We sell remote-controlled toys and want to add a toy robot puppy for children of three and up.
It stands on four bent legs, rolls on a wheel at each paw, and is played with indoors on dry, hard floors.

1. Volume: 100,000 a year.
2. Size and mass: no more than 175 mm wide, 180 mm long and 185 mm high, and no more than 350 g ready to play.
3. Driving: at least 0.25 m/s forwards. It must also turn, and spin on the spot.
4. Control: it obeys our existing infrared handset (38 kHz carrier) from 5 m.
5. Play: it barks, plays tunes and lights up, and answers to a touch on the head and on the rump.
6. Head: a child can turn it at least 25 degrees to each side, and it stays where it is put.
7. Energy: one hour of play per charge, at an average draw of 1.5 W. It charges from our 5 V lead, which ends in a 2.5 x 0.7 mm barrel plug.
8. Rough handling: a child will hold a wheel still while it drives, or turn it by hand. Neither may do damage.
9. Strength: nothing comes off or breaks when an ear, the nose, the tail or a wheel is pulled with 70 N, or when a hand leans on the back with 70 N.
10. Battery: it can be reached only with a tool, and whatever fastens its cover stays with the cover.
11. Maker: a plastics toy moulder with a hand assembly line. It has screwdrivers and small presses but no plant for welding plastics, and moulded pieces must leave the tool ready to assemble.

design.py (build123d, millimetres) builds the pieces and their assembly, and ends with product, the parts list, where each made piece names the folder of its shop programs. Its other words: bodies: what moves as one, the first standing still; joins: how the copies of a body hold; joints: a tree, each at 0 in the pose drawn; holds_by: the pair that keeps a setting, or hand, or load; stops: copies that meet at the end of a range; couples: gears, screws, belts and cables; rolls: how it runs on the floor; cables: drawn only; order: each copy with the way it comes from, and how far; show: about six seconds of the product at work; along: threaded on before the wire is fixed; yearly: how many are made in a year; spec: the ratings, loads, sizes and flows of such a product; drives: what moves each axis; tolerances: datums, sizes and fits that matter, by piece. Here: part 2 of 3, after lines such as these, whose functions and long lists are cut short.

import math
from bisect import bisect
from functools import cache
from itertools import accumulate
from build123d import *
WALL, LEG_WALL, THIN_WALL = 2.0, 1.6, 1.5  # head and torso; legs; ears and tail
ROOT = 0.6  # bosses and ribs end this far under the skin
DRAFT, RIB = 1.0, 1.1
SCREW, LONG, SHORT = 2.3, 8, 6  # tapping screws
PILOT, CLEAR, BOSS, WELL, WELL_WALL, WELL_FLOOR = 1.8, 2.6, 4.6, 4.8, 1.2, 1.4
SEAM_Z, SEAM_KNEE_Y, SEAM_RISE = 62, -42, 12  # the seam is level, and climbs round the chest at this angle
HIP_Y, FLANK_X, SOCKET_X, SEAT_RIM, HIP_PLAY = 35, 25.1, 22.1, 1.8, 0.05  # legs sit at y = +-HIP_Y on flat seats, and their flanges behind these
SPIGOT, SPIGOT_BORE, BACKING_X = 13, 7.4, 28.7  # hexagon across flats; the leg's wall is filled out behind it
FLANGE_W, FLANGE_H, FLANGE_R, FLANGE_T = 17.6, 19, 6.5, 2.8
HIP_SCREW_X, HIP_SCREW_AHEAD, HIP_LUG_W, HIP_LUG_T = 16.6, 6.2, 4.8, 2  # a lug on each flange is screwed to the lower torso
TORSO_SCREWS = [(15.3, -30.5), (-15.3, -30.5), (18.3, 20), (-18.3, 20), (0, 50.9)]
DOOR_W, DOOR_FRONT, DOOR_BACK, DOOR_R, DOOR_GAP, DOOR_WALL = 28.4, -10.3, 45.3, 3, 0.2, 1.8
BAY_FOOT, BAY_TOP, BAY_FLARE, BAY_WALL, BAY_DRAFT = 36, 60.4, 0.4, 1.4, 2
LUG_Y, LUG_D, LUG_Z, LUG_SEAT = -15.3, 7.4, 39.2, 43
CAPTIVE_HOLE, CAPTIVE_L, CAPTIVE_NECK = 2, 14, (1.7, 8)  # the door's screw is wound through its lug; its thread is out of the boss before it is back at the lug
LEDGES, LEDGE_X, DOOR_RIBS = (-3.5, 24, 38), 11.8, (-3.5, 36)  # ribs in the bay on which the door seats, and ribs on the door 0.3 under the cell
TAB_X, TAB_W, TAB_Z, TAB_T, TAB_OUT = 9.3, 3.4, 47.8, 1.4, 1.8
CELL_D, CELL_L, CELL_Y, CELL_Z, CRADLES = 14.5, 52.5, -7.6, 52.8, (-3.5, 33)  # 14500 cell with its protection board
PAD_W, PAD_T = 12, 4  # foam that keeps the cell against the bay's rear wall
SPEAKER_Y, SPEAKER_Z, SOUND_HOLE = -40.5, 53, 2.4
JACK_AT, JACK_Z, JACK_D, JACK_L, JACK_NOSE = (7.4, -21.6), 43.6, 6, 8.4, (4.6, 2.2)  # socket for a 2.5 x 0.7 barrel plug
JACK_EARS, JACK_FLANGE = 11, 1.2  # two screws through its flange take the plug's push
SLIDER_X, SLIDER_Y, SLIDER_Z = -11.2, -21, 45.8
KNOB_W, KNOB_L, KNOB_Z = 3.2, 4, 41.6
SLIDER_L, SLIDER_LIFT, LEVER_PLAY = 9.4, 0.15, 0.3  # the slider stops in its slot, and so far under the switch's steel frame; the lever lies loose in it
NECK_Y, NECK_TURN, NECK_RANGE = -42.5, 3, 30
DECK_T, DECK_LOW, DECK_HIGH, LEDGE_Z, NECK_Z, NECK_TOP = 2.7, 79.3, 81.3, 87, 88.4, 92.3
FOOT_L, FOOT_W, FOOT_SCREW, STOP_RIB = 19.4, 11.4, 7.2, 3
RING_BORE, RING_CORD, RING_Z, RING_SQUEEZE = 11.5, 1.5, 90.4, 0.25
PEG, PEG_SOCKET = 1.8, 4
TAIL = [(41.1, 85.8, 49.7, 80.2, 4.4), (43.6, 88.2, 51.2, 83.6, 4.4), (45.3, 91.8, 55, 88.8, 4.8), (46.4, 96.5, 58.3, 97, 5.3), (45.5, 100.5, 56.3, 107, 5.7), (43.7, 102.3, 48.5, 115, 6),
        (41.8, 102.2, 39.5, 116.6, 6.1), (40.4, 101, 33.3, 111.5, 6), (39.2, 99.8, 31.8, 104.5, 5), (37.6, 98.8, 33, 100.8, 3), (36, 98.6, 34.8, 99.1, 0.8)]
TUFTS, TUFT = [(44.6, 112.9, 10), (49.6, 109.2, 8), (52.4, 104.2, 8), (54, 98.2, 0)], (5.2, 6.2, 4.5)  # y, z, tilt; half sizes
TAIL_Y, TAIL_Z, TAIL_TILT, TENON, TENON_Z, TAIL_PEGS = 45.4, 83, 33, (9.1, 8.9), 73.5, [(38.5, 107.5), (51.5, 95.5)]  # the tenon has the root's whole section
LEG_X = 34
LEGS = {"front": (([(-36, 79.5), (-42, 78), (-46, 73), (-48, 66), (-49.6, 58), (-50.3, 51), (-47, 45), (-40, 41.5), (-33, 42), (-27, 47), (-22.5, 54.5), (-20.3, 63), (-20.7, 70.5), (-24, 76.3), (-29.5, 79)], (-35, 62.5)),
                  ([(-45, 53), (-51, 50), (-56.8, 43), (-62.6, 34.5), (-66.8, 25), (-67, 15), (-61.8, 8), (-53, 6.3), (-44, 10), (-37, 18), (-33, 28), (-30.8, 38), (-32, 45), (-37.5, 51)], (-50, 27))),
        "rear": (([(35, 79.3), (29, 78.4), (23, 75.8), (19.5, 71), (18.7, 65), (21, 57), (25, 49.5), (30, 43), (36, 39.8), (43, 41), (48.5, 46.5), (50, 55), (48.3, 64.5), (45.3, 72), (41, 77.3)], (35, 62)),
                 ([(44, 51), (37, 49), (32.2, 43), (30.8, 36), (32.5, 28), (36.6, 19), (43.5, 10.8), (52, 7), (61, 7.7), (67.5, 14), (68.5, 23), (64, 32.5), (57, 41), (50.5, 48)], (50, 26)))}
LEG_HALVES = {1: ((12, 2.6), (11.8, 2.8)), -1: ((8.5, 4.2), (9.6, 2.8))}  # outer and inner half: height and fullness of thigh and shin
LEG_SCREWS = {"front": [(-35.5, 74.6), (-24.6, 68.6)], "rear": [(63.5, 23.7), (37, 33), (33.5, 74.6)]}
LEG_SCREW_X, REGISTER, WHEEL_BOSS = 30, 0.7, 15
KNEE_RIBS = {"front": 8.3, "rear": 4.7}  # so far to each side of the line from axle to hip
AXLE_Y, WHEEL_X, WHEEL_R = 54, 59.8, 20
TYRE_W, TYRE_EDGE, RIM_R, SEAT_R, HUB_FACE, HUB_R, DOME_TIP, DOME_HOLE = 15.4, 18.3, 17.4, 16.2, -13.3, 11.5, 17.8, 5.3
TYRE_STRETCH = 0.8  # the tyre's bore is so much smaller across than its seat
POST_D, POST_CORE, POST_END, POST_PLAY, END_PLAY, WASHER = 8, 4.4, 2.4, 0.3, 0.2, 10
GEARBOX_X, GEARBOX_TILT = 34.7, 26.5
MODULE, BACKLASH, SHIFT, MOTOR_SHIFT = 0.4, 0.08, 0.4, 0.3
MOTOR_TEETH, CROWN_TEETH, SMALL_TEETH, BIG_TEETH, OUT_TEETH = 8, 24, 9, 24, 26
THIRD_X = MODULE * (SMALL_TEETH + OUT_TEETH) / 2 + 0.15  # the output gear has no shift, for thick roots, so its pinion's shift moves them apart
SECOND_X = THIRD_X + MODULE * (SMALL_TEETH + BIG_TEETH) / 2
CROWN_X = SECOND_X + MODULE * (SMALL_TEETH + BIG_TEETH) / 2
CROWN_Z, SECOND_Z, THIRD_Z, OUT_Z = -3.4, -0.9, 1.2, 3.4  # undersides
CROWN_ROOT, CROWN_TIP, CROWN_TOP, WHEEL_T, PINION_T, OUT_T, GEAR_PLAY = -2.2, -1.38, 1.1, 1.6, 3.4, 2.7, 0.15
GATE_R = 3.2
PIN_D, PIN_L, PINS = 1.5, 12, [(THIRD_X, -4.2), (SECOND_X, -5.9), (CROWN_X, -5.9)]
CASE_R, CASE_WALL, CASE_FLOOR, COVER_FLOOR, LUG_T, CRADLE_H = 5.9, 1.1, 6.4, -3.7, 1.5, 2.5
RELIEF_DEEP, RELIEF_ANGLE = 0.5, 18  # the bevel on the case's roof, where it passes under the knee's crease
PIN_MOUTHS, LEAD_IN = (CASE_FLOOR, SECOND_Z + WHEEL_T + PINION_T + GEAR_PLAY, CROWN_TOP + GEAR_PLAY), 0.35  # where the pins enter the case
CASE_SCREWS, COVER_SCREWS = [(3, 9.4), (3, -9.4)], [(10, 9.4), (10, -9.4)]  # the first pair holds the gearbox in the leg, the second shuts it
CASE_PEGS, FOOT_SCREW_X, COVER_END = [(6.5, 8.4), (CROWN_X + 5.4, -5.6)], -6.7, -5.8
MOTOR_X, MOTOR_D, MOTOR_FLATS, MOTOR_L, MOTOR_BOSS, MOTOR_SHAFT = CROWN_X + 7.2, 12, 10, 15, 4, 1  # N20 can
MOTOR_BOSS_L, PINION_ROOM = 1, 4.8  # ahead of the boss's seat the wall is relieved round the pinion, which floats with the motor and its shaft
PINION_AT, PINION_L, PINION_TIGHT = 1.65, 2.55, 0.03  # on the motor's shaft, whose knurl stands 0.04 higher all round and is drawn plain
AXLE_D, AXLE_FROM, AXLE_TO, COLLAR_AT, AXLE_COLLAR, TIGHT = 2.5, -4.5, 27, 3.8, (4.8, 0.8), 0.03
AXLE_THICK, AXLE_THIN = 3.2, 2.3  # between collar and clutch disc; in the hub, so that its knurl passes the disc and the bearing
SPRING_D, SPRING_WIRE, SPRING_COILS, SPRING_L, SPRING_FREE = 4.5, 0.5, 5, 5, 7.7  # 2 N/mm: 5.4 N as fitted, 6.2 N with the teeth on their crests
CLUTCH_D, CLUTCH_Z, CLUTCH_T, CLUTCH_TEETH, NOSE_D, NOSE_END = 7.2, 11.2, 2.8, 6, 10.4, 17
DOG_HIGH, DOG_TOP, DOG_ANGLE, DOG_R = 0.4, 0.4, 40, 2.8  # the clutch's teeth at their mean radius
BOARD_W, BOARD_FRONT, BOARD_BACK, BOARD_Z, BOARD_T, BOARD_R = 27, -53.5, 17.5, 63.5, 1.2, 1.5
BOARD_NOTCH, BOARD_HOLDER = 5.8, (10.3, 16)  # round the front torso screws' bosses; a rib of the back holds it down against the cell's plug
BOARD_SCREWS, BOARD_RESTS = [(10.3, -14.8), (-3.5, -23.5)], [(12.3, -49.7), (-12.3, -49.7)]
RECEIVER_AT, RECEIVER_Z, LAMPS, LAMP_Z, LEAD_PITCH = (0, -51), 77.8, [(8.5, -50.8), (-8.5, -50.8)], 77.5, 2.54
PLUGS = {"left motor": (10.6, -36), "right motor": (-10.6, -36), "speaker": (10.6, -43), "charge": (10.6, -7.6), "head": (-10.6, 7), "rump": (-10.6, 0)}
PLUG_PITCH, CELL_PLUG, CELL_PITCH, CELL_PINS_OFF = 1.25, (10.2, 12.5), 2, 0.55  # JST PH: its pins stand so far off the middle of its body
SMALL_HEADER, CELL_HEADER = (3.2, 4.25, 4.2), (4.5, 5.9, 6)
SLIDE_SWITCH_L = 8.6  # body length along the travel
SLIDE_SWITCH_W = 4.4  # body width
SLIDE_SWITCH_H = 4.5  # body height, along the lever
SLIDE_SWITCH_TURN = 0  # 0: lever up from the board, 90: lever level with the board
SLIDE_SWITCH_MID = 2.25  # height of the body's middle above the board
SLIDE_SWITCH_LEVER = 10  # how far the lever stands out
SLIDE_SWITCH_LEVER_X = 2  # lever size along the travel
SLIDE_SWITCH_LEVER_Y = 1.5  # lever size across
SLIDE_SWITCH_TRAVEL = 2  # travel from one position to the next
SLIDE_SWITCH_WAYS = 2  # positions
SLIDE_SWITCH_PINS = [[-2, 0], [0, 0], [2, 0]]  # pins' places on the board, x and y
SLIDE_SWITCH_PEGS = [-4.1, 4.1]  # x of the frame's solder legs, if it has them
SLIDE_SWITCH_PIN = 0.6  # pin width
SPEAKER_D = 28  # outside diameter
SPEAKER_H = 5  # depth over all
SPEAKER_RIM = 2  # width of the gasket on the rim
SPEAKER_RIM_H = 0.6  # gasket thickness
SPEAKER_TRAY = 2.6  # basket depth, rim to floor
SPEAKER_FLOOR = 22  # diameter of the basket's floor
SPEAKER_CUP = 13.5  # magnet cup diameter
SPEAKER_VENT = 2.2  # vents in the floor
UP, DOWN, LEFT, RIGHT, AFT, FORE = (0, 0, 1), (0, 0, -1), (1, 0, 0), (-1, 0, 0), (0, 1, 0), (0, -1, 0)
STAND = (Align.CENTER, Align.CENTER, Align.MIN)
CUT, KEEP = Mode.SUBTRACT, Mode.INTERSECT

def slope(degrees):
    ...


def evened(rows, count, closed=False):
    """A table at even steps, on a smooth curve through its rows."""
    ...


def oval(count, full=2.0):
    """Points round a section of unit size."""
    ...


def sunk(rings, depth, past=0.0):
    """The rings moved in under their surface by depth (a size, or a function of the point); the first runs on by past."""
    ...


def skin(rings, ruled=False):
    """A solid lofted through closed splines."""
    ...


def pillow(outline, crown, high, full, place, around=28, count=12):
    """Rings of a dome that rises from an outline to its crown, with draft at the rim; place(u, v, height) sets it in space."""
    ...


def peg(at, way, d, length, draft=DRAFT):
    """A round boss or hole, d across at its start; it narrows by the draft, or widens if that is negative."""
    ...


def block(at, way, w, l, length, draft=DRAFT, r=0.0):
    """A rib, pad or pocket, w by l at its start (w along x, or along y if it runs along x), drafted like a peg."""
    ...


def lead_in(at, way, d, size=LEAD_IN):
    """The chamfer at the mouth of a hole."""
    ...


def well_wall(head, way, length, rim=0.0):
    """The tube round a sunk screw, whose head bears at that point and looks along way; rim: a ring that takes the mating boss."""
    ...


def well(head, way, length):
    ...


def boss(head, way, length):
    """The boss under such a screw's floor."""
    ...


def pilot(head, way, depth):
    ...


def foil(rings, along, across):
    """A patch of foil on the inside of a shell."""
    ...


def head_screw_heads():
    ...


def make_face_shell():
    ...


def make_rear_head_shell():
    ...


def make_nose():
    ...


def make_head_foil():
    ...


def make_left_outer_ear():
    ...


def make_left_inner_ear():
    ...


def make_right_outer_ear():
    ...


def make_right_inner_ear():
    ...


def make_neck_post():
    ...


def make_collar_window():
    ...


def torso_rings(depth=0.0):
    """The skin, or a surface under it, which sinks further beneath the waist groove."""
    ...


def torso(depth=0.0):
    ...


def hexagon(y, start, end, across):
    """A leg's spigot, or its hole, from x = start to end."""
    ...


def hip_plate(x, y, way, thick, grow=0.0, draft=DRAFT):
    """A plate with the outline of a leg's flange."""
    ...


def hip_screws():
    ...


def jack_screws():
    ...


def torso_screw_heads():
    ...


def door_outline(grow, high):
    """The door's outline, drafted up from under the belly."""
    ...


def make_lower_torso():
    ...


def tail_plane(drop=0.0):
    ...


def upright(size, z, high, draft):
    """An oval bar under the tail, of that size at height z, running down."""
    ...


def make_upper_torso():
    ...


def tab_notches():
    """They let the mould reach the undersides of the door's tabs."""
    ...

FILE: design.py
def make_battery_door():
    with BuildPart() as inside:
        add([block((0, y, CELL_Z - CELL_D / 2 - 0.3), DOWN, 2 * LEDGE_X - 3, 1.1, 8, -0.6) for y in DOOR_RIBS])
        add([block((side * TAB_X, DOOR_BACK - 0.95, TAB_Z + TAB_T), DOWN, TAB_W, 2, 11, -0.6) for side in (1, -1)])
    with BuildPart() as door:
        add((torso() & door_outline(0, 20)) - torso(DOOR_WALL))
        add(inside.part & torso(ROOT))
        add([block((side * TAB_X, DOOR_BACK + TAB_OUT / 2 - 0.5, TAB_Z + 0.1), UP, TAB_W, TAB_OUT + 1, TAB_T - 0.1, 0) for side in (1, -1)])
        add(peg((0, LUG_Y, LUG_SEAT), DOWN, LUG_D, LUG_SEAT - LUG_Z, 3))
        add(block((0, (LUG_Y + DOOR_FRONT) / 2 + 1.2, LUG_SEAT), DOWN, LUG_D - 0.6, DOOR_FRONT - LUG_Y + 2.4, 1.7, 3))
        add([peg((0, LUG_Y, LUG_SEAT - WELL_FLOOR), DOWN, WELL, 4, -0.6), peg((0, LUG_Y, LUG_SEAT), DOWN, CAPTIVE_HOLE, 2, 0), *tab_notches()], mode=CUT)
    return door.part


def make_power_slider():
    floor, across, along = BOARD_Z - SLIDE_SWITCH_H - SLIDE_SWITCH_LEVER - 0.4, SLIDE_SWITCH_LEVER_Y, SLIDE_SWITCH_LEVER_X
    top = BOARD_Z - SLIDE_SWITCH_H - SLIDER_LIFT
    with BuildPart() as slider:
        add(block((0, 0, SLIDER_Z + 0.1), UP, 5.4, SLIDER_L, 1.2, r=1.4))
        add(block((0, 0, SLIDER_Z + 0.1), DOWN, KNOB_W, KNOB_L, SLIDER_Z + 0.1 - KNOB_Z, 0.6, 0.6))
        fillet(slider.edges().group_by(Axis.Z)[0], 0.5)
        add(block((0, 0, SLIDER_Z + 1), UP, across + 3, along + 3, top - SLIDER_Z - 1, 0.6, 0.5))
        add([block((0, 0, floor), UP, across + LEVER_PLAY, along + LEVER_PLAY, 11, -0.6), block((0, 0, top - 0.4), UP, across + LEVER_PLAY, along + LEVER_PLAY, 0.5, -35)], mode=CUT)  # takes the switch's lever
    return slider.part


def make_rump_foil():
    rings = torso_rings(WALL + 0.01)
    return foil(rings, [k for k, ring in enumerate(rings) if 19 < ring[0].Y < 37], range(-2, 3))


# ---------------------------------------------------------------- Tail
def half_skin(rings, past=0.0):
    """The side of a loft toward +x, from rings of 16 points; its flat lies that far past the middle."""
    sections = []
    for ring in rings:
        arc = [Vector(p.X * (1 + past / ring[8].X) - past, p.Y, p.Z) for p in ring[4:13]]
        sections.append(Wire([Edge.make_spline(arc, parameters=list(range(9))), Edge.make_line(arc[-1], arc[0])]))
    return Solid.make_loft(sections)


@cache
def tail(depth=0.0):
    rings = [[Vector(-t * v, (a + c + (c - a) * u) / 2, (b + d + (d - b) * u) / 2) for v, u in oval(16)] for a, b, c, d, t in evened(TAIL, 26)]
    rings[0] = [p - tail_plane().z_dir * tail_plane().to_local_coords(p).Z for p in rings[0]]
    return half_skin(sunk(rings[3:-2], depth), 0.2) if depth else half_skin(rings)


def tenon_core():
    return block((0, TAIL_Y, (TENON_Z + TAIL_Z + 2.4) / 2), LEFT, 3, TAIL_Z - TENON_Z - 1.2, 1.6, 3, 1.2)


@cache
def tail_half():
    with BuildPart() as half:
        add(tail())
        for y, z, tilt in TUFTS:
            ball = [[Vector(-TUFT[0] * u * math.cos(t), TUFT[1] * math.sin(t), TUFT[2] * v * math.cos(t)) for u, v in oval(16)] for t in map(math.radians, range(-80, 81, 16))]
            add(Pos(0, y, z) * Rot(tilt, 0, 0) * half_skin(ball))
        add(upright(TENON, TAIL_Z + 4, TAIL_Z + 4 - TENON_Z, 0.6).split(tail_plane(), Keep.BOTTOM).split(Plane.YZ))
        add([tail(THIN_WALL), tenon_core()], mode=CUT)
    return half.part


def make_left_tail_half():
    with BuildPart() as half:
        add(tail_half())
        add([peg((-2, y, z), LEFT, PEG, 3, -0.6) + (peg((-2, y, z), LEFT, PEG, 9, -0.6) & tail(ROOT)) for y, z in TAIL_PEGS])
    return half.part


def make_right_tail_half():
    with BuildPart() as half:
        add(tail_half())
        add([peg((0, y, z), LEFT, PEG_SOCKET, 7, -DRAFT) & tail(ROOT) for y, z in TAIL_PEGS])
        add([peg((0, y, z), LEFT, PEG + 0.2, 3.4, 0) for y, z in TAIL_PEGS], mode=CUT)
    return mirror(half.part, Plane.YZ)


# ---------------------------------------------------------------- Legs
@cache
def leg(which, way, depth=0.0):
    """The outer (way 1) or inner (-1) half of a left leg: thigh and shin meet in the crease of the knee."""
    thigh, shin = [skin(sunk(pillow(*lobe, *half, lambda y, z, h: (LEG_X + way * h, y, z)), depth, 0.5 + depth / 4)) for lobe, half in zip(LEGS[which], LEG_HALVES[way])]
    return thigh + shin


def gearbox_at(side):
    tilt = math.radians(GEARBOX_TILT)
    return Plane((side * GEARBOX_X, -AXLE_Y, WHEEL_R), (0, math.sin(tilt), math.cos(tilt)), (side, 0, 0)).location


def leg_screw_heads(which):
    return [(LEG_SCREW_X, y, z) for y, z in LEG_SCREWS[which]]


def foot_screw_head():
    return tuple((gearbox_at(1) * Pos(FOOT_SCREW_X, 0, COVER_END - WELL_FLOOR)).position)


def motor_rib(way):
    return gearbox_at(1) * block((MOTOR_X + 10, 0, way * (MOTOR_FLATS / 2 + 0.1)), (0, 0, way), 1.1, 7, 8, -DRAFT)


def hip_y(which):
    return -HIP_Y if which == "front" else HIP_Y


def knee_ribs(which):
    hip, axle = [Vector(LEG_X - 0.3, math.copysign(y, hip_y(which)), z) for y, z in ((HIP_Y, SEAM_Z), (AXLE_Y, WHEEL_R))]
    along = gearbox_at(1) * Pos(0, 0, hip.X - GEARBOX_X) if which == "front" else Plane(axle, hip - axle, LEFT).location
    return [along * block((33.3, side * KNEE_RIBS[which], 0), DOWN, 36.6, RIB, 10, -0.55) for side in (1, -1)]


def hip_lug_hole(y, long=HIP_LUG_T + 1):
    return peg((HIP_SCREW_X, y - HIP_SCREW_AHEAD, SEAM_Z - 0.5), UP, CLEAR, long, 0)


@cache
def inner_leg(which):
    heads = leg_screw_heads(which) + [foot_screw_head()] * (which == "front")
    y, flange = hip_y(which), SOCKET_X - 2 * HIP_PLAY
    with BuildPart() as shell:
        add(leg(which, -1) - leg(which, -1, LEG_WALL))
        add([well_wall(head, RIGHT, 9, REGISTER) & leg(which, -1, ROOT) for head in heads])
        add([part & leg(which, -1, ROOT) for part in (peg((BACKING_X, y, SEAM_Z), RIGHT, FLANGE_H + 4, 4, -30), *knee_ribs(which))])
        if which == "front":
            add(motor_rib(-1) & leg(which, -1, ROOT))
        add([hip_plate(FLANK_X, y, LEFT, 2, 0.6, -3), hexagon(y, flange, FLANK_X, SPIGOT), hip_plate(flange, y, RIGHT, FLANGE_T)])
        add(block((flange - FLANGE_T, y - HIP_SCREW_AHEAD, SEAM_Z + HIP_LUG_T / 2), RIGHT, HIP_LUG_W, HIP_LUG_T, flange - FLANGE_T - HIP_SCREW_X + HIP_LUG_W / 2, 0.55))
        add([peg((flange - FLANGE_T, y, SEAM_Z), LEFT, SPIGOT_BORE, 10, -1.5), hip_lug_hole(y)], mode=CUT)
        for head in heads:
            add(well(head, RIGHT, 8) + [peg((head[0] + WELL_FLOOR, *head[1:]), LEFT, BOSS + 0.3, 1, -5)], mode=CUT)
    return shell.part


@cache
def outer_leg(which):
    with BuildPart() as shell:
        add(leg(which, 1) - leg(which, 1, LEG_WALL))
        for head in leg_screw_heads(which):
            add((boss(head, RIGHT, 5) + (boss(head, RIGHT, 16) & leg(which, 1, ROOT))) - pilot(head, RIGHT, 17))
        seat = (WHEEL_X + HUB_FACE - END_PLAY, math.copysign(AXLE_Y, hip_y(which)), WHEEL_R)
        add(peg((seat[0] - 0.2 * (which == "front"), *seat[1:]), RIGHT, WHEEL_BOSS, 4, -10) - leg(which, 1, ROOT))
        if which == "front":
            posts = [boss((x, y, LUG_T - WELL_FLOOR), DOWN, 12) - pilot((x, y, LUG_T - WELL_FLOOR), DOWN, 13) for x, y in CASE_SCREWS]
            add([part & leg(which, 1, ROOT) for part in (*[gearbox_at(1) * post for post in posts], motor_rib(1))])
            add(gearbox_at(1) * peg((0, 0, CASE_FLOOR), UP, NOSE_D + 0.3, 7, 0), mode=CUT)
        else:
            add(peg(seat, LEFT, POST_D, POST_END - HUB_FACE + END_PLAY, 0.55))
            chamfer(shell.edges().group_by(Axis.X)[-1], 0.3)
            add([peg((seat[0] - 4, *seat[1:]), LEFT, POST_CORE, 11), peg((WHEEL_X + POST_END, *seat[1:]), RIGHT, PILOT + 0.05, 10, 0.55)], mode=CUT)
    return shell.part


def make_front_left_inner_leg():
    return inner_leg("front")


def make_front_left_outer_leg():
    return outer_leg("front")


def make_rear_left_inner_leg():
    return inner_leg("rear")


def make_rear_left_outer_leg():
    return outer_leg("rear")


def make_front_right_inner_leg():
    return mirror(inner_leg("front"), Plane.YZ)


def make_front_right_outer_leg():
    return mirror(outer_leg("front"), Plane.YZ)


def make_rear_right_inner_leg():
    return mirror(inner_leg("rear"), Plane.YZ)


def make_rear_right_outer_leg():
    return mirror(outer_leg("rear"), Plane.YZ)


# ---------------------------------------------------------------- Wheels
def hub(centre, rib_from):
    """The wheel's inner half; centre: its profile from the inside of the floor round to the face."""
    edge, lap = -TYRE_W / 2, SEAT_R - 1.1
    with BuildPart() as part:
        with BuildSketch(Plane.XZ):
            with BuildLine():
                ThreePointArc((HUB_R, HUB_FACE), (14.9, -10.9), (RIM_R, edge))
                Polyline((RIM_R, edge), (SEAT_R, edge), (SEAT_R - 0.1, 0), (lap, 0), (lap - 0.05, 3.2), (lap - 0.3, 3.5), (lap - 1, 3.5), (lap - 1.15, -9))
                ThreePointArc((lap - 1.15, -9), (12.9, -10.5), (HUB_R - 0.6, HUB_FACE + LEG_WALL))
                Polyline((HUB_R - 0.6, HUB_FACE + LEG_WALL), *centre, (HUB_R, HUB_FACE))
            make_face()
        revolve(axis=Axis.Z)
        rib = block(((rib_from + lap - 0.8) / 2, 0, -7), DOWN, lap - 0.8 - rib_from, 1, 5.5, -0.6) & peg((0, 0, HUB_FACE), UP, 2 * HUB_R - 2, 8, -45)
        with PolarLocations(0, 4):
            add(rib)
    return part.part


def make_drive_hub():
    """It is pressed on until the axle meets the end of its bore."""
    recess, bore, floor, end = NOSE_D / 2 + 0.4, (AXLE_THIN - TIGHT) / 2, GEARBOX_X + NOSE_END + 0.7 - WHEEL_X, GEARBOX_X + AXLE_TO - WHEEL_X
    return hub([(recess + 1.55, HUB_FACE + LEG_WALL), (recess + 1.45, floor + 1.5), (3.1, floor + 1.5), (3, end + 1.5), (0, end + 1.5), (0, end), (bore, end), (bore, floor + 0.3), (bore + 0.3, floor),
                (recess, floor), (recess + 0.1, HUB_FACE)], recess + 0.8)


def make_idler_hub():
    bore, end = (POST_D + POST_PLAY) / 2, POST_END - END_PLAY
    return hub([(bore + 1.6, HUB_FACE + LEG_WALL), (bore + 1.4, end), (bore - 0.15, end), (bore, HUB_FACE + 0.4), (bore + 0.4, HUB_FACE)], bore + 0.8)


def dome_radius():
    rise = DOME_TIP - TYRE_W / 2
    return (RIM_R ** 2 + rise ** 2) / (2 * rise)


def make_front_dome():
    edge, lap, radius = TYRE_W / 2, SEAT_R - 1, dome_radius()
    inner = (lap - 1, DOME_TIP - radius + math.sqrt((radius - LEG_WALL) ** 2 - (lap - 1) ** 2))
    with BuildPart() as dome:
        with BuildSketch(Plane.XZ):
            with BuildLine():
                RadiusArc((0, DOME_TIP), (RIM_R, edge), radius)
                Polyline((RIM_R, edge), (SEAT_R, edge), (SEAT_R - 0.1, 0), (lap - 0.03, 0), (lap - 0.08, 3.7), (lap - 0.9, 3.7), inner)
                RadiusArc((0, DOME_TIP - LEG_WALL), inner, radius - LEG_WALL)
                Line((0, DOME_TIP - LEG_WALL), (0, DOME_TIP))
            make_face()
        revolve(axis=Axis.Z)
    return dome.part


def make_rear_dome():
    with BuildPart() as dome:
        add(make_front_dome())
        add(peg((0, 0, DOME_TIP - 1.2), DOWN, DOME_HOLE + 2.4, 10.5, 0.6))
        add(peg((0, 0, DOME_TIP), DOWN, DOME_HOLE, 13, 0.6), mode=CUT)
    return dome.part


def make_tyre():
    """Stretched over its seat, which the rounded mouth of its bore leads in. All four come from one mould."""
    edge, bore = TYRE_W / 2, SEAT_R - 0.1 - TYRE_STRETCH / 2
    with BuildPart() as band:
        with BuildSketch(Plane.XZ):
            with BuildLine():
                ThreePointArc((TYRE_EDGE, -edge), (WHEEL_R, 0), (TYRE_EDGE, edge))
                Polyline((TYRE_EDGE, edge), (bore + 0.1, edge), (bore, 0), (bore + 0.1, -edge), (TYRE_EDGE, -edge))
            make_face()
        revolve(axis=Axis.Z)
        fillet([e for e in band.edges().filter_by(GeomType.CIRCLE) if abs(abs(e.arc_center.Z) - edge) < 0.01], 0.5)
    return band.part


# ---------------------------------------------------------------- Gearbox
def involute(angle):
    return math.tan(angle) - angle


def half_tooth(teeth, shift, radius):
    """Half the angle that a tooth spans at that radius; pressure angle 20 degrees."""
    pressure = math.radians(20)
    base = MODULE * teeth / 2 * math.cos(pressure)
    return (math.pi / 2 + 2 * shift * math.tan(pressure) - BACKLASH / MODULE / 2) / teeth + involute(pressure) - involute(math.acos(min(base / radius, 1)))


def spur(teeth, shift, z, high):
    """Involute teeth, the first along +x; shifted pinions have their tips cut back, and wheels their root corners filled."""
    root, tip = MODULE * (teeth / 2 + shift - 1.25), MODULE * (teeth / 2 + shift + (0.82 if shift > 0 else 1))
    low = max(MODULE * teeth / 2 * math.cos(math.radians(20)), root + 0.08)
    at = lambda k, way, r: (r * math.cos(a := 2 * math.pi * k / teeth + way * half_tooth(teeth, shift, r)), r * math.sin(a))
    with BuildPart() as gear:
        with BuildSketch(Plane.XY.offset(z)):
            with BuildLine():
                for k in range(teeth):
                    for way in (-1, 1):
                        ThreePointArc(*(at(k, way, r) for r in (low, (low + tip) / 2, tip)))
                    Line(at(k, -1, tip), at(k, 1, tip))
                    corner = [at(k, 1, root + 0.12), at(k, 1.25, root), at(k + 1, -1.25, root), at(k + 1, -1, root + 0.12)] if teeth > SMALL_TEETH else [at(k, 1, root), at(k + 1, -1, root)]
                    Polyline(at(k, 1, low), *corner, at(k + 1, -1, low))
            make_face()
        extrude(amount=high)
    return gear.part


def make_motor_pinion():
    with BuildPart() as pinion:
        add(spur(MOTOR_TEETH, MOTOR_SHIFT, 0, PINION_L))
        Cylinder((MOTOR_SHAFT - PINION_TIGHT) / 2, PINION_L, align=STAND, mode=CUT)
    return pinion.part


def crown_tooth():
    """At each radius the tooth is the rack that the motor's pinion rolls on there."""
    sections, base = [], MODULE * MOTOR_TEETH / 2 * math.cos(math.radians(20))
    for radius in (4.65, 5.05, 5.5):
        rolling = radius * MOTOR_TEETH / CROWN_TEETH
        half = rolling * (math.pi / MOTOR_TEETH - half_tooth(MOTOR_TEETH, MOTOR_SHIFT, rolling)) - BACKLASH / 2
        lean = max(math.tan(math.acos(base / rolling)), 0.3)
        top, foot = max(half - (rolling + CROWN_TIP) * lean, 0.04), min(half + (-CROWN_ROOT - rolling) * lean, math.pi * radius / CROWN_TEETH - 0.08)
        sections.append(Wire.make_polygon([(radius, -foot, CROWN_ROOT), (radius, foot, CROWN_ROOT), (radius, top, CROWN_TIP), (radius, -top, CROWN_TIP)]))
    return Solid.make_loft(sections, True)


def gate_pocket():
    """Keeps the gate's scar clear of the cover."""
    return peg((GATE_R, 0, CROWN_Z), UP, 2, 0.25, 20)


def make_crown_wheel():
    with BuildPart() as wheel:
        add(peg((0, 0, CROWN_ROOT), DOWN, 11.15, CROWN_ROOT - CROWN_Z, 2))
        add(spur(SMALL_TEETH, SHIFT, CROWN_ROOT, CROWN_TOP - CROWN_ROOT))
        with PolarLocations(0, CROWN_TEETH):
            add(crown_tooth())
        add([gate_pocket(), lead_in((0, 0, CROWN_Z), UP, PIN_D + 0.1, 0.3)], mode=CUT)
        Cylinder(PIN_D / 2 + 0.05, 20, mode=CUT)
    return wheel.part


def make_compound_gear():
    with BuildPart() as gear:
        add(spur(BIG_TEETH, -SHIFT, 0, WHEEL_T))
        add(spur(SMALL_TEETH, SHIFT, WHEEL_T, PINION_T))
        add(lead_in((0, 0, 0), UP, PIN_D + 0.1, 0.3), mode=CUT)
        Cylinder(PIN_D / 2 + 0.05, 20, mode=CUT)
    return gear.part


def clutch_teeth():
    """Radial teeth that bear along their whole flanks. At a friction of 0.2 they ride out at 24 mN m (19 at 0.1, and 33 if the gear also drags in its mesh)."""
    top, foot = DOG_TOP / 2 / DOG_R, (DOG_TOP / 2 + DOG_HIGH / slope(DOG_ANGLE)) / DOG_R
    tooth = Solid.make_loft([Wire.make_polygon([(r, -foot * r, CLUTCH_Z), (r, -top * r, CLUTCH_Z - DOG_HIGH), (r, top * r, CLUTCH_Z - DOG_HIGH), (r, foot * r, CLUTCH_Z)]) for r in (2, CLUTCH_D / 2 + 0.4)], True)
    return [Rot(0, 0, 360 * k / CLUTCH_TEETH) * tooth for k in range(CLUTCH_TEETH)]


def make_output_gear():
    with BuildPart() as gear:
        add(spur(OUT_TEETH, 0, OUT_Z, OUT_T))
        add(peg((0, 0, OUT_Z + OUT_T), UP, CLUTCH_D + 0.1, CLUTCH_Z - OUT_Z - OUT_T, 0.6))
        add(peg((0, 0, OUT_Z), UP, AXLE_COLLAR[0] + 0.25, COLLAR_AT + AXLE_COLLAR[1] + SPRING_L - OUT_Z, 0.6), mode=CUT)  # the spring's cup
        add(clutch_teeth(), mode=CUT)
        Cylinder(AXLE_THICK / 2 + 0.07, 40, mode=CUT)
    return gear.part


def make_clutch_disc():
    with BuildPart() as disc:
        add(clutch_teeth())
        add(peg((0, 0, CLUTCH_Z), DOWN, CLUTCH_D, 1, 0), mode=KEEP)
        add([peg((0, 0, CLUTCH_Z), UP, CLUTCH_D, 1.4, 2), peg((0, 0, CLUTCH_Z), UP, 5.4, CLUTCH_T, 2)])
        Cylinder((AXLE_D - TIGHT) / 2, 40, mode=CUT)
    return disc.part


def axle_profile():
    """The step at the clutch disc seats it, and takes a pull on the wheel."""
    r, thick, thin, (collar, high) = AXLE_D / 2, AXLE_THICK / 2, AXLE_THIN / 2, AXLE_COLLAR
    return [(0, AXLE_FROM), (r - 0.3, AXLE_FROM), (r, AXLE_FROM + 0.3), (r, COLLAR_AT), (collar / 2, COLLAR_AT), (collar / 2, COLLAR_AT + high), (thick, COLLAR_AT + high), (thick, CLUTCH_Z), (r, CLUTCH_Z),
            (r, NOSE_END + 0.2), (thin, NOSE_END + 0.6), (thin, AXLE_TO - 0.3), (thin - 0.3, AXLE_TO), (0, AXLE_TO)]


def make_axle():
    with BuildPart() as axle:  # its knurls under the clutch disc and the hub stand 0.06 higher all round and are drawn plain
        with BuildSketch(Plane.XZ):
            Polygon(*axle_profile(), align=None)
        revolve(axis=Axis.Z)
    return axle.part


def make_clutch_spring():
    with BuildPart() as spring:
        Cylinder(SPRING_D / 2, SPRING_L, align=STAND)
        Cylinder(SPRING_D / 2 - SPRING_WIRE, SPRING_L, align=STAND, mode=CUT)
    return spring.part

def case_room(way, deep, grow=0.0):
    """The room for the gears on one side of the joint."""
    return block((CROWN_X / 2, 0, 0), way, CROWN_X + 2 * (CASE_R + grow) + 0.1, 2 * (CASE_R + grow) + 0.1, deep + grow, r=CASE_R + grow)


def motor_room():
    return peg((MOTOR_X, 0, 0), LEFT, MOTOR_D + 0.1, MOTOR_L + 0.15, 0)


def motor_cradle(way):
    """Two arms that hug the motor's can and hook behind it, and the lugs for the screws."""
    with BuildPart() as cradle:
        add(block((MOTOR_X + MOTOR_L / 2 - 1.3, 0, 0), way, MOTOR_L + 5.4, MOTOR_D + 2.6, CRADLE_H, r=0.8))
        add([motor_room(), block((MOTOR_X + MOTOR_L, 0, -3), UP, 6, MOTOR_D - 2.4, 6, 0)], mode=CUT)
        add([block(((x + u) / 2, math.copysign(abs(y) - 1, y), 0), way, u - x + 5.2, 7.2, LUG_T, r=2.4) for (x, y), (u, _) in zip(CASE_SCREWS, COVER_SCREWS)])
    return cradle.part


def motor_bore():
    """The seat for the motor's boss, and the relief for its pinion."""
    return [peg((MOTOR_X - 2, 0, 0), LEFT, MOTOR_BOSS + 0.06, 2, 0), peg((MOTOR_X - MOTOR_BOSS_L, 0, 0), RIGHT, PINION_ROOM, PINION_L, 0)]


def case_holes():
    return [peg((x, y, -3), UP, CLEAR, 6, 0) for x, y in CASE_SCREWS] + motor_bore() + [peg((x, 0, z - 0.15), UP, PIN_D + 0.05, PIN_L + 0.3, 0) for x, z in PINS]


def knee_relief():
    """Bevels the roof's edge round the motor's end of the case."""
    top, r = CASE_FLOOR + CASE_WALL, CASE_R + CASE_WALL
    return block((CROWN_X + r, 0, top), DOWN, 2 * r, 3 * r, RELIEF_DEEP, 3) - peg((CROWN_X, 0, top - RELIEF_DEEP), UP, 2 * r, RELIEF_DEEP, 90 - RELIEF_ANGLE)


def make_gear_case():
    with BuildPart() as case:
        add([case_room(UP, CASE_FLOOR, CASE_WALL), motor_cradle(UP), peg((0, 0, CASE_FLOOR), UP, NOSE_D, NOSE_END - CASE_FLOOR, 0.6), peg((THIRD_X, 0, CASE_FLOOR), UP, 4, 2.5, 3)])
        add([knee_relief(), case_room(UP, CASE_FLOOR), peg((0, 0, 0), UP, CLUTCH_D + 1, CLUTCH_Z + CLUTCH_T + 2 * GEAR_PLAY, 0.6)], mode=CUT)
        add([peg((x, 0, z), UP, 3.6, CASE_FLOOR + 0.2 - z, -DRAFT) for (x, _), z in zip(PINS[1:], PIN_MOUTHS[1:])])
        add(case_holes() + [peg((0, 0, CASE_FLOOR), UP, AXLE_D + 0.14, NOSE_END, 0)] + [peg((x, y, 0), UP, 1.56, 1.5, 0) for x, y in CASE_PEGS], mode=CUT)
        add([peg((x, y, 0), UP, CLEAR, LUG_T, 0) for x, y in COVER_SCREWS], mode=CUT)
        add([lead_in((x, 0, z), UP, PIN_D + 0.05) for (x, _), z in zip(PINS, PIN_MOUTHS)] + [lead_in((0, 0, CLUTCH_Z + CLUTCH_T + 2 * GEAR_PLAY), UP, AXLE_D + 0.14)], mode=CUT)
    return case.part


def make_gear_cover():
    floor = COVER_FLOOR - 0.5
    with BuildPart() as cover:
        add([case_room(DOWN, -COVER_FLOOR, CASE_WALL), motor_cradle(DOWN)] + [peg((x, 0, floor), DOWN, 4.2, floor - z + 1.2, 3) for x, z in [(0, AXLE_FROM), *PINS]])
        add([block((x, math.copysign(abs(y) - 1.4, y), 0), DOWN, BOSS, BOSS + 2.6, SHORT - LUG_T, r=2) for x, y in COVER_SCREWS])
        add(case_room(DOWN, -COVER_FLOOR), mode=CUT)
        add([peg((FOOT_SCREW_X, 0, 0), DOWN, BOSS + 0.1, -COVER_END, 0.6), peg((0, 0, -1), DOWN, 4.8, -1 - floor, -DRAFT), peg((CROWN_X, 0, CROWN_Z - GEAR_PLAY), DOWN, 4, 0.6, 0)])
        # The second and third gear rest on half bosses, which keep clear of the wheel beside them.
        add(peg((SECOND_X, 0, SECOND_Z - GEAR_PLAY), DOWN, 4, SECOND_Z - floor, -DRAFT) - block((SECOND_X + 2.3, 0, 0), DOWN, 4, 6, 6))
        add(peg((THIRD_X, 0, THIRD_Z - GEAR_PLAY), DOWN, 3.8, THIRD_Z - floor, -DRAFT) - block((THIRD_X + 2.3, 0, 2), DOWN, 4, 6, 2.4 - SECOND_Z))
        add([part for x, y in CASE_PEGS for part in (peg((x, y, 0), UP, 1.5, 0.9, 0), peg((x, y, 0.9), UP, 1.5, 0.4, 40))])
        add([peg((x, y, 0), DOWN, PILOT, SHORT, 0) for x, y in COVER_SCREWS], mode=CUT)
        add([lead_in((0, 0, -1), DOWN, AXLE_D + 0.14), lead_in((CROWN_X, 0, CROWN_Z - GEAR_PLAY), DOWN, PIN_D + 0.05, 0.2)], mode=CUT)
        add(case_holes() + [peg((0, 0, AXLE_FROM - GEAR_PLAY), UP, AXLE_D + 0.14, 5, 0), peg((FOOT_SCREW_X, 0, 0), DOWN, PILOT, -COVER_END, 0)], mode=CUT)
    return cover.part


# ---------------------------------------------------------------- Board
def pair(at, pitch, way):
    return [(at[0] + k * pitch / 2 * way[0], at[1] + k * pitch / 2 * way[1]) for k in (-1, 1)]


def make_main_board():
    with BuildPart() as board:
        with BuildSketch():
            with Locations((0, (BOARD_FRONT + BOARD_BACK) / 2)):
                RectangleRounded(BOARD_W, BOARD_BACK - BOARD_FRONT, BOARD_R)
            holes = [(CLEAR + 0.1, BOARD_SCREWS), (BOARD_NOTCH, TORSO_SCREWS[:2]), (0.5, [p for at in PLUGS.values() for p in pair(at, PLUG_PITCH, AFT)]), (0.75, pair((CELL_PLUG[0] + CELL_PINS_OFF, CELL_PLUG[1]), CELL_PITCH, AFT)),
                     (0.9, [p for at in LAMPS for p in pair(at, LEAD_PITCH, LEFT)] + [RECEIVER_AT, *pair(RECEIVER_AT, 2 * LEAD_PITCH, LEFT)]),
                     (0.8, [(SLIDER_X, SLIDER_Y + y) for y, _ in SLIDE_SWITCH_PINS]), (1.5, [(SLIDER_X, SLIDER_Y + y) for y in SLIDE_SWITCH_PEGS])]
            for d, places in holes:
                with Locations(*places):
                    Circle(d / 2, mode=CUT)
        extrude(amount=BOARD_T)
    return board.part


# ---------------------------------------------------------------- Bought parts
def make_screw(length, washer=0.0, neck=None):
    with BuildPart() as screw:
        with BuildSketch(Plane.XZ):
            head = [(washer / 2, 0), (washer / 2, 0.6), (2.2, 0.6)] if washer else [(2.2, 0)]
            shank = [(SCREW / 2, -neck[1]), (neck[0] / 2, -neck[1]), (neck[0] / 2, 0)] if neck else [(SCREW / 2, 0)]
            Polygon((0, -length), (0.25, -length), (SCREW / 2, 1.84 - length), *shank, *head, (2.2, 1.1), (1.45, 1.9), (0, 1.9), align=None)
        revolve(axis=Axis.Z)
        with Locations((0, 0, 1)):
            Box(2.2, 0.5, 1, align=STAND, mode=CUT)
            Box(0.5, 2.2, 1, align=STAND, mode=CUT)
    return screw.part


def make_gear_pin():
    with BuildPart() as pin:
        Cylinder(PIN_D / 2, PIN_L, align=STAND)
        chamfer(pin.edges().filter_by(GeomType.CIRCLE), 0.15)
    return pin.part


def make_motor():
    with BuildPart() as motor:  # the shaft points to +z, the flats face x
        with BuildSketch():
            Circle(MOTOR_D / 2)
            Rectangle(MOTOR_FLATS, MOTOR_D, mode=KEEP)
        extrude(amount=-MOTOR_L)
        add([peg((0, 0, 0), UP, MOTOR_BOSS, MOTOR_BOSS_L, 0), peg((0, 0, -MOTOR_L), DOWN, 4.6, 1, 0)])
        add([block((0, y, -MOTOR_L), DOWN, 1.5, 0.3, 1.6, 0) for y in (-3.6, 3.6)])  # terminals
        add(block((3.3, 0, -MOTOR_L), DOWN, 1.4, 3.2, 1.4, 0, 0.4))  # 100 nF across them
        add(peg((0, 0, -2), UP, MOTOR_SHAFT + 0.04, 3, 0), mode=CUT)
    return motor.part


def make_motor_shaft():
    with BuildPart() as shaft:
        with Locations((0, 0, -1.9)):
            Cylinder(MOTOR_SHAFT / 2, 6.1, align=STAND)
        chamfer(shaft.edges().group_by(Axis.Z)[-1], 0.15)
    return shaft.part


def make_friction_ring():
    with BuildPart() as ring:
        Torus((RING_BORE + RING_CORD) / 2, RING_CORD / 2)
    return ring.part


def make_cell():
    with BuildPart() as cell:
        Cylinder(CELL_D / 2, CELL_L, align=STAND)
        fillet(cell.edges().filter_by(GeomType.CIRCLE), 1)
    return cell.part


def make_cell_pad():
    with BuildPart() as pad:
        Box(PAD_W, PAD_W, PAD_T, align=STAND)
    return pad.part


def make_speaker_basket():
    a, b, g = SPEAKER_D / 2 - SPEAKER_RIM - 0.8, SPEAKER_FLOOR / 2, -SPEAKER_RIM_H
    with BuildPart() as basket:
        with BuildSketch(Plane.XZ):  # 0.5 mm sheet, pressed to a tray with a flat rim
            with BuildLine():
                Polyline((0, -SPEAKER_TRAY), (b, -SPEAKER_TRAY), (a, g), (SPEAKER_D / 2, g), (SPEAKER_D / 2, g - 0.5), (a + 0.5, g - 0.5), (b + 0.4, -SPEAKER_TRAY - 0.5), (0, -SPEAKER_TRAY - 0.5), close=True)
            make_face()
        revolve(axis=Axis.Z)
        with PolarLocations((SPEAKER_CUP + SPEAKER_FLOOR) / 4, 6):
            Cylinder(SPEAKER_VENT / 2, 100, mode=Mode.SUBTRACT)
        with Locations((0, 0, -SPEAKER_H)):
            Cylinder(SPEAKER_CUP / 2, SPEAKER_H - SPEAKER_TRAY, align=(Align.CENTER, Align.CENTER, Align.MIN))  # the magnet in its cup
        fillet(basket.edges().group_by(Axis.Z)[0], 0.5)
    return basket.part


def make_speaker_cone():
    a, g, c = SPEAKER_D / 2 - SPEAKER_RIM, -SPEAKER_RIM_H, SPEAKER_CUP * 0.36
    roll, low = 0.07 * SPEAKER_D, -SPEAKER_TRAY + 0.6
    with BuildPart() as cone:
        with BuildSketch(Plane.XZ):  # rim, roll, cone and dome: one curve drawn twice, 0.25 mm apart
            with BuildLine():
                for up in (0, 0.25):
                    Line((a - 0.02, g + up), (a - 0.8, g + up))
                    ThreePointArc((a - 0.8, g + up), (a - 0.8 - roll / 2, g + up + 0.1 * roll), (a - 0.8 - roll, g + up))
                    Line((a - 0.8 - roll, g + up), (c, low + up))
                    ThreePointArc((c, low + up), (c / 2, low + up + 0.19 * c), (0, low + up + 0.25 * c))
                Line((a - 0.02, g), (a - 0.02, g + 0.25))
                Line((0, low + 0.25 * c), (0, low + 0.25 * c + 0.25))
            make_face()
        revolve(axis=Axis.Z)
    return cone.part


def make_speaker_gasket():
    with BuildPart() as gasket:
        Cylinder(SPEAKER_D / 2, SPEAKER_RIM_H, align=(Align.CENTER, Align.CENTER, Align.MAX))
        Cylinder(SPEAKER_D / 2 - SPEAKER_RIM, SPEAKER_RIM_H, align=(Align.CENTER, Align.CENTER, Align.MAX), mode=Mode.SUBTRACT)
    return gasket.part


def make_speaker_terminals():
    wide = (SPEAKER_FLOOR - SPEAKER_CUP) / 2 - 0.6
    with BuildPart() as terminals:
        with Locations((0, -(SPEAKER_FLOOR + SPEAKER_CUP) / 4, -SPEAKER_TRAY - 0.5)):
            Box(SPEAKER_CUP * 0.38, wide, 0.6, align=(Align.CENTER, Align.CENTER, Align.MAX))
        with Locations((-SPEAKER_CUP * 0.1, -(SPEAKER_FLOOR + SPEAKER_CUP) / 4, -SPEAKER_TRAY - 1.1), (SPEAKER_CUP * 0.1, -(SPEAKER_FLOOR + SPEAKER_CUP) / 4, -SPEAKER_TRAY - 1.1)):
            Cylinder(min(wide, SPEAKER_CUP * 0.2) * 0.4, 0.2, align=(Align.CENTER, Align.CENTER, Align.MAX))  # solder
    return terminals.part


def make_slide_switch_body():
    run = SLIDE_SWITCH_TRAVEL * (SLIDE_SWITCH_WAYS - 1)
    with BuildPart() as body:
        with Locations(Location((0, 0, SLIDE_SWITCH_MID), (SLIDE_SWITCH_TURN, 0, 0))):
            Box(SLIDE_SWITCH_L - 0.4, SLIDE_SWITCH_W - 0.4, SLIDE_SWITCH_H)  # base
            with Locations((0, 0, 0.4)):
                Box(SLIDE_SWITCH_L, SLIDE_SWITCH_W, SLIDE_SWITCH_H - 0.8)  # steel frame folded round it
            with Locations((0, 0, SLIDE_SWITCH_H / 2)):
                Box(SLIDE_SWITCH_LEVER_X + run + 0.2, SLIDE_SWITCH_LEVER_Y + 0.2, 2, mode=Mode.SUBTRACT)
        with Locations(*[(x, y, -1.2) for x, y in SLIDE_SWITCH_PINS]):
            Box(SLIDE_SWITCH_PIN, 0.4, 4)
        for x in SLIDE_SWITCH_PEGS:
            with Locations((x, 0, -1)):
                Box(0.3, 1.1, 4)
    return body.part


def make_slide_switch_lever():
    with BuildPart() as lever:  # drawn at the -x end of its travel
        with Locations(Location((-SLIDE_SWITCH_TRAVEL * (SLIDE_SWITCH_WAYS - 1) / 2, 0, SLIDE_SWITCH_MID), (SLIDE_SWITCH_TURN, 0, 0))):
            with Locations((0, 0, SLIDE_SWITCH_H / 2 - 0.95)):
                Box(SLIDE_SWITCH_LEVER_X, SLIDE_SWITCH_LEVER_Y, SLIDE_SWITCH_LEVER + 0.95, align=(Align.CENTER, Align.CENTER, Align.MIN))
    return lever.part


def make_header(w, l, high, pitch, pin, off=0.0):
    with BuildPart() as header:
        Box(w, l, high, align=STAND)
        add([block((0, 0, 1), UP, w - 0.8, l - 0.8, high, 0), block((w / 2, 0, 1.6), UP, 1, 0.9, high, 0)], mode=CUT)  # its room and keyway
        add([peg((x, y, 0), DOWN, pin, 2.3, 0) for x, y in pair((-off, 0), pitch, AFT)])
    return header.part


def make_plug(w, l, high):
    with BuildPart() as plug:
        add([block((0, 0, 1), UP, w - 0.78, l - 0.78, high - 1, 0), block((0, 0, high), UP, w - 0.4, l, 1.3, 0), block((w / 2 - 0.4, 0, 1.7), UP, 0.6, 0.8, high - 1.7, 0)])
    return plug.part


def legs(high, places):
    return [block((x, y, 0), DOWN, 0.5, 0.5, high - BOARD_Z + 1, 0) for x, y in places]


def make_receiver():
    with BuildPart() as receiver:
        with Locations((0, -0.2)):
            Box(5, 2.8, 6.95, align=STAND)
        with Locations((0, -1.6, 4.4)):
            Sphere(2)
        add(legs(RECEIVER_Z, [(0, 0), *pair((0, 0), 2 * LEAD_PITCH, LEFT)]))
    return receiver.part


def make_lamp():
    with BuildPart() as lamp:
        Cylinder(1.5, 5.2, align=STAND)
        fillet(lamp.edges().group_by(Axis.Z)[-1], 1.4)
        Cylinder(1.9, 1, align=STAND)
        add(legs(LAMP_Z, pair((0, 0), LEAD_PITCH, LEFT)))
    return lamp.part


def make_charge_socket():
    with BuildPart() as socket:  # takes a 2.5 x 0.7 barrel plug
        Cylinder(JACK_D / 2, JACK_L, align=STAND)
        with BuildSketch(Plane.XY.offset(JACK_L)):
            SlotCenterToCenter(JACK_EARS, 4.8)
            Circle(JACK_D / 2 + 0.5)
            with Locations(*pair((0, 0), JACK_EARS, LEFT)):
                Circle(CLEAR / 2, mode=CUT)
        extrude(amount=JACK_FLANGE)
        add(peg((0, 0, 0), DOWN, *JACK_NOSE, 0))
        add(peg((0, 0, -JACK_NOSE[1]), UP, 2.8, JACK_L + 1, 0) - peg((0, 0, -1), UP, 0.65, JACK_L + 1, 0), mode=CUT)
        add([block((0, y, JACK_L + JACK_FLANGE), UP, 1.5, 0.3, 1.8, 0) for y in (-1.5, 1.5)])
    return socket.part


# ---------------------------------------------------------------- Assembly
SIDES = {"left": 1, "right": -1}
HEAD = Pos(0, NECK_Y) * Rot(0, 0, NECK_TURN)
BOARD_TOP = BOARD_Z + BOARD_T
PLUG_TOP = BOARD_TOP + SMALL_HEADER[2] + 1.3
MOTOR_AT = Plane((MOTOR_X, 0, 0), UP, RIGHT).location
SWITCH_AT = Plane((SLIDER_X, SLIDER_Y, BOARD_Z), AFT, DOWN).location
SPEAKER_AT = Plane((0, SPEAKER_Y, SPEAKER_Z), FORE, DOWN).location
PAD_AT = Plane((0, DOOR_FRONT - DOOR_GAP - BAY_FLARE + (CELL_Z - BAY_FOOT) * slope(BAY_DRAFT), CELL_Z), LEFT, (0, 1, -slope(BAY_DRAFT))).location
CELL_HEADER_AT = Pos(*CELL_PLUG, BOARD_Z) * Rot(0, 180, 0)


def facing(at, way, side=1):
    return Plane((side * at[0], *at[1:]), z_dir=(side * way[0], *way[1:])).location


def wheel_at(side, y):
    return facing((WHEEL_X, y, WHEEL_R), LEFT, side)


def copies(piece, places):
    return [place * piece for place in places]


def in_gearboxes(piece, *places):
    return copies(piece, [gearbox_at(side) * place for side in SIDES.values() for place in places or [Pos()]])


if __name__ == "__main__":
    long_screw, short_screw, both = make_screw(LONG), make_screw(SHORT), SIDES.values()
    front_wheels, rear_wheels = [[wheel_at(side, y) for side in both] for y in (-AXLE_Y, AXLE_Y)]
    on_board = [Pos(x, y, BOARD_TOP) for x, y in PLUGS.values()]
    assembly = Compound(children=[
        Pos() * make_lower_torso(),  # Lower torso-1
        Pos() * make_upper_torso(),  # Upper torso-1
        *copies(long_screw, [facing(head, DOWN) for head in torso_screw_heads()]),  # Torso screw
        Pos() * make_battery_door(),  # Battery door-1
        facing((0, LUG_Y, LUG_SEAT - WELL_FLOOR), DOWN) * make_screw(CAPTIVE_L, neck=CAPTIVE_NECK),  # Door screw-1
        Pos() * make_left_tail_half(),  # Left tail half-1
        Pos() * make_right_tail_half(),  # Right tail half-1
        Pos() * make_rump_foil(),  # Rump touch foil-1
        Pos() * make_collar_window(),  # Collar window-1
        Pos(0, NECK_Y) * make_neck_post(),  # Neck post-1
        *copies(long_screw, [facing((FOOT_SCREW, NECK_Y, DECK_LOW), DOWN, side) for side in both]),  # Neck screw
        Pos(0, NECK_Y, RING_Z) * make_friction_ring(),  # Friction ring-1
        HEAD * make_face_shell(),  # Face shell-1
        HEAD * make_rear_head_shell(),  # Rear head shell-1
        *copies(long_screw, [HEAD * facing(head, AFT) for head in head_screw_heads()]),  # Head screw
        HEAD * make_nose(),  # Nose-1
        HEAD * make_head_foil(),  # Head touch foil-1
        HEAD * make_left_outer_ear(),  # Left outer ear-1
        HEAD * make_left_inner_ear(),  # Left inner ear-1
        HEAD * make_right_outer_ear(),  # Right outer ear-1
        HEAD * make_right_inner_ear(),  # Right inner ear-1
        Pos() * make_front_left_outer_leg(),  # Front left outer leg-1
        Pos() * make_front_left_inner_leg(),  # Front left inner leg-1
        Pos() * make_front_right_outer_leg(),  # Front right outer leg-1
        Pos() * make_front_right_inner_leg(),  # Front right inner leg-1
        Pos() * make_rear_left_outer_leg(),  # Rear left outer leg-1
        Pos() * make_rear_left_inner_leg(),  # Rear left inner leg-1
        Pos() * make_rear_right_outer_leg(),  # Rear right outer leg-1
        Pos() * make_rear_right_inner_leg(),  # Rear right inner leg-1
        *copies(long_screw, [facing(head, RIGHT, side) for side in both for head in leg_screw_heads("front")]),  # Front leg screw
        *copies(short_screw, [facing(foot_screw_head(), RIGHT, side) for side in both]),  # Foot screw
        *copies(long_screw, [facing(head, RIGHT, side) for side in both for head in leg_screw_heads("rear")]),  # Rear leg screw
        *copies(long_screw, [Pos(x, y, SEAM_Z + HIP_LUG_T) for x, y in hip_screws()]),  # Hip screw
        *in_gearboxes(make_gear_case()),  # Gear case
        *in_gearboxes(make_gear_cover()),  # Gear cover
        *in_gearboxes(long_screw, *[facing((x, y, -LUG_T), DOWN) for x, y in CASE_SCREWS]),  # Gearbox screw
        *in_gearboxes(short_screw, *[Pos(x, y, LUG_T) for x, y in COVER_SCREWS]),  # Gear cover screw
        *in_gearboxes(make_motor(), MOTOR_AT),  # Motor
        *in_gearboxes(make_motor_shaft(), MOTOR_AT),  # Motor shaft
        *in_gearboxes(make_motor_pinion(), MOTOR_AT * Pos(0, 0, PINION_AT) * Rot(0, 0, 180 / MOTOR_TEETH)),  # Motor pinion
        *in_gearboxes(make_crown_wheel(), Pos(CROWN_X, 0)),  # Crown wheel
        *in_gearboxes(make_compound_gear(), Pos(SECOND_X, 0, SECOND_Z), Pos(THIRD_X, 0, THIRD_Z)),  # Compound gear
        *in_gearboxes(make_gear_pin(), *[Pos(x, 0, z) for x, z in PINS]),  # Gear pin
        *in_gearboxes(make_output_gear()),  # Output gear
        *in_gearboxes(make_clutch_disc()),  # Clutch disc
        *in_gearboxes(make_clutch_spring(), Pos(0, 0, COLLAR_AT + AXLE_COLLAR[1])),  # Clutch spring
        *in_gearboxes(make_axle()),  # Axle
        *copies(make_drive_hub(), front_wheels),  # Drive hub
        *copies(make_front_dome(), front_wheels),  # Front dome
        *copies(make_idler_hub(), rear_wheels),  # Idler hub
        *copies(make_rear_dome(), rear_wheels),  # Rear dome
        *copies(make_screw(LONG, WASHER), [place * Pos(0, 0, POST_END) for place in rear_wheels]),  # Wheel screw
        *copies(make_tyre(), front_wheels),  # Tyre
        *copies(make_tyre(), rear_wheels),  # Rear tyre
        Pos(0, 0, BOARD_Z) * make_main_board(),  # Main board-1
        *copies(long_screw, [Pos(x, y, BOARD_TOP) for x, y in BOARD_SCREWS]),  # Board screw
        *copies(make_header(*SMALL_HEADER, PLUG_PITCH, 0.35), on_board),  # Lead header
        *copies(make_plug(*SMALL_HEADER), on_board),  # Lead plug
        CELL_HEADER_AT * make_header(*CELL_HEADER, CELL_PITCH, 0.6, CELL_PINS_OFF),  # Cell header-1
        CELL_HEADER_AT * make_plug(*CELL_HEADER),  # Cell plug-1
        SWITCH_AT * make_slide_switch_body(),  # Slide switch body-1
        SWITCH_AT * make_slide_switch_lever(),  # Slide switch lever-1
        Pos(SLIDER_X, SLIDER_Y - SLIDE_SWITCH_TRAVEL / 2) * make_power_slider(),  # Power slider-1
        Pos(*RECEIVER_AT, RECEIVER_Z) * make_receiver(),  # Infrared receiver-1
        *copies(make_lamp(), [Pos(x, y, LAMP_Z) for x, y in LAMPS]),  # Collar LED
        SPEAKER_AT * make_speaker_basket(),  # Speaker basket-1
        SPEAKER_AT * make_speaker_cone(),  # Speaker cone-1
        SPEAKER_AT * make_speaker_gasket(),  # Speaker gasket-1
        SPEAKER_AT * make_speaker_terminals(),  # Speaker terminals-1
        Pos(*JACK_AT, JACK_Z) * make_charge_socket(),  # Charge socket-1
        *copies(short_screw, [Pos(x, y, JACK_Z + JACK_L + JACK_FLANGE) for x, y in jack_screws()]),  # Socket screw
        PAD_AT * make_cell_pad(),  # Cell pad-1
        facing((0, CELL_Y, CELL_Z), AFT) * make_cell(),  # Cell-1
    ])


# ---------------------------------------------------------------- Product
WHITE, BLUE, NAVY, BLACK, NATURAL = "#f4f3f7 plastic", "#3b9bd1 plastic", "#0c1e52 plastic", "#101012 plastic", "#ece8dc plastic"
LEAD, BEND = 0.9, 3  # 28 AWG, and the radius of its bends


def made(names, material, finish):
    return {name: {"folder": name.lower().replace(" ", "_"), "material": material, "finish": finish} for name in names}


def bought(name, material, finish, grams, **more):
    return {"bought": name, "material": material, "finish": finish, "grams": grams, **more}


def tapping_thread(neck, length):
    return [{"male": True, "d": SCREW, "pitch": -1.0, "from": [0, 0, -neck], "to": [0, 0, -length]}]


def numbered(name, each, n=1):
    """The n-th set of each copies of a piece."""
    return [f"{name}-{each * (n - 1) + k + 1}" for k in range(each)]


def put(names, way=None, travel=30, **more):
    return {"put": [names] if isinstance(names, str) else names, **({"from": list(way), "travel": travel} if way else {}), **more}


def point(place, *at):
    return [round(v, 3) for v in (place * Pos(*at)).position]


def heading(place, way):
    return [round(v, 5) for v in (place * Pos(*way)).position - place.position]


def gear_train(name, n):
    """The bodies from the wheel back to the motor: name, copies, place on the gearbox, axis, and the mesh with the one before."""
    second, third = numbered("Compound gear", 2, n)
    return [(f"{name} third gear", [third], THIRD_X, UP, f"Output gear-{n}", -OUT_TEETH / SMALL_TEETH),
            (f"{name} second gear", [second], SECOND_X, UP, third, -BIG_TEETH / SMALL_TEETH),
            (f"{name} crown wheel", [f"Crown wheel-{n}"], CROWN_X, UP, second, -BIG_TEETH / SMALL_TEETH),
            (f"{name} rotor", [f"Motor pinion-{n}", f"Motor shaft-{n}"], MOTOR_X, LEFT, f"Crown wheel-{n}", CROWN_TEETH / MOTOR_TEETH)]


def leg_steps(name, side, n):
    out, inward = (side, 0, 0), (-side, 0, 0)
    return [{"group": f"{name} motor", "steps": [put([f"Motor-{n}", f"Motor shaft-{n}"]), put(f"Motor pinion-{n}", heading(gearbox_at(side), RIGHT), 8)]},
            {"group": f"{name} axle", "steps": [put(f"Axle-{n}"), put(f"Clutch spring-{n}", out), put(f"Output gear-{n}", out), put(f"Clutch disc-{n}", out)]},
            {"group": f"{name} gearbox", "steps": [put(f"Gear cover-{n}"), put(numbered("Gear pin", 3, n), out, 15), put(f"Crown wheel-{n}", out, 15), put(f"@{name} motor", out, 15),
                                                   *[put(gear, out, 15) for gear in numbered("Compound gear", 2, n)], put(f"@{name} axle", out, 15), put(f"Gear case-{n}", out),
                                                   put(numbered("Gear cover screw", 2, n), out, 20)]},
            {"group": f"front {name} leg", "steps": [put(f"Front {name} outer leg-1"), put(f"@{name} gearbox", inward, 35), put(numbered("Gearbox screw", 2, n), inward, 15),
                                                     put(f"Drive hub-{n}", out),  # while an anvil can still back the axle
                                                     put(f"Front {name} inner leg-1", inward), put(numbered("Front leg screw", 2, n) + [f"Foot screw-{n}"], inward, 20), put(f"Tyre-{n}", out), put(f"Front dome-{n}", out)]},
            {"group": f"rear {name} leg", "steps": [put(f"Rear {name} outer leg-1"), put(f"Rear {name} inner leg-1", inward), put(numbered("Rear leg screw", 3, n), inward, 20), put(f"Idler hub-{n}", out),
                                                    put(f"Wheel screw-{n}", out, 15), put(f"Rear tyre-{n}", out), put(f"Rear dome-{n}", out)]},
            {"group": f"{name} ear", "steps": [put(f"{name.title()} inner ear-1"), put(f"{name.title()} outer ear-1", heading(HEAD, out), 20)]}]


def lead(colour, *corners):
    """A wire that runs straight from corner to corner and round each; above the neck it turns with the head."""
    spots = [Vector(*corner) for corner in corners]
    ways = [(b - a).normalized() for a, b in zip(spots, spots[1:])]
    steps = [(spots[0], ways[0])]
    for spot, into, out in zip(spots[1:], ways, ways[1:]):
        half = math.radians(into.get_angle(out)) / 2
        run, inset = BEND * math.tan(half), BEND / math.cos(half) - BEND
        steps += [(spot - into * run, into), (spot + (out - into).normalized() * inset, (into + out).normalized()), (spot + out * run, out)]
    steps.append((spots[-1], ways[-1]))
    return {"d": LEAD, "finish": f"{colour} plastic", "through": [["head" if at.Z > NECK_TOP + 5 else "frame", [round(v, 2) for v in at], [round(v, 3) for v in way]] for at, way in steps]}
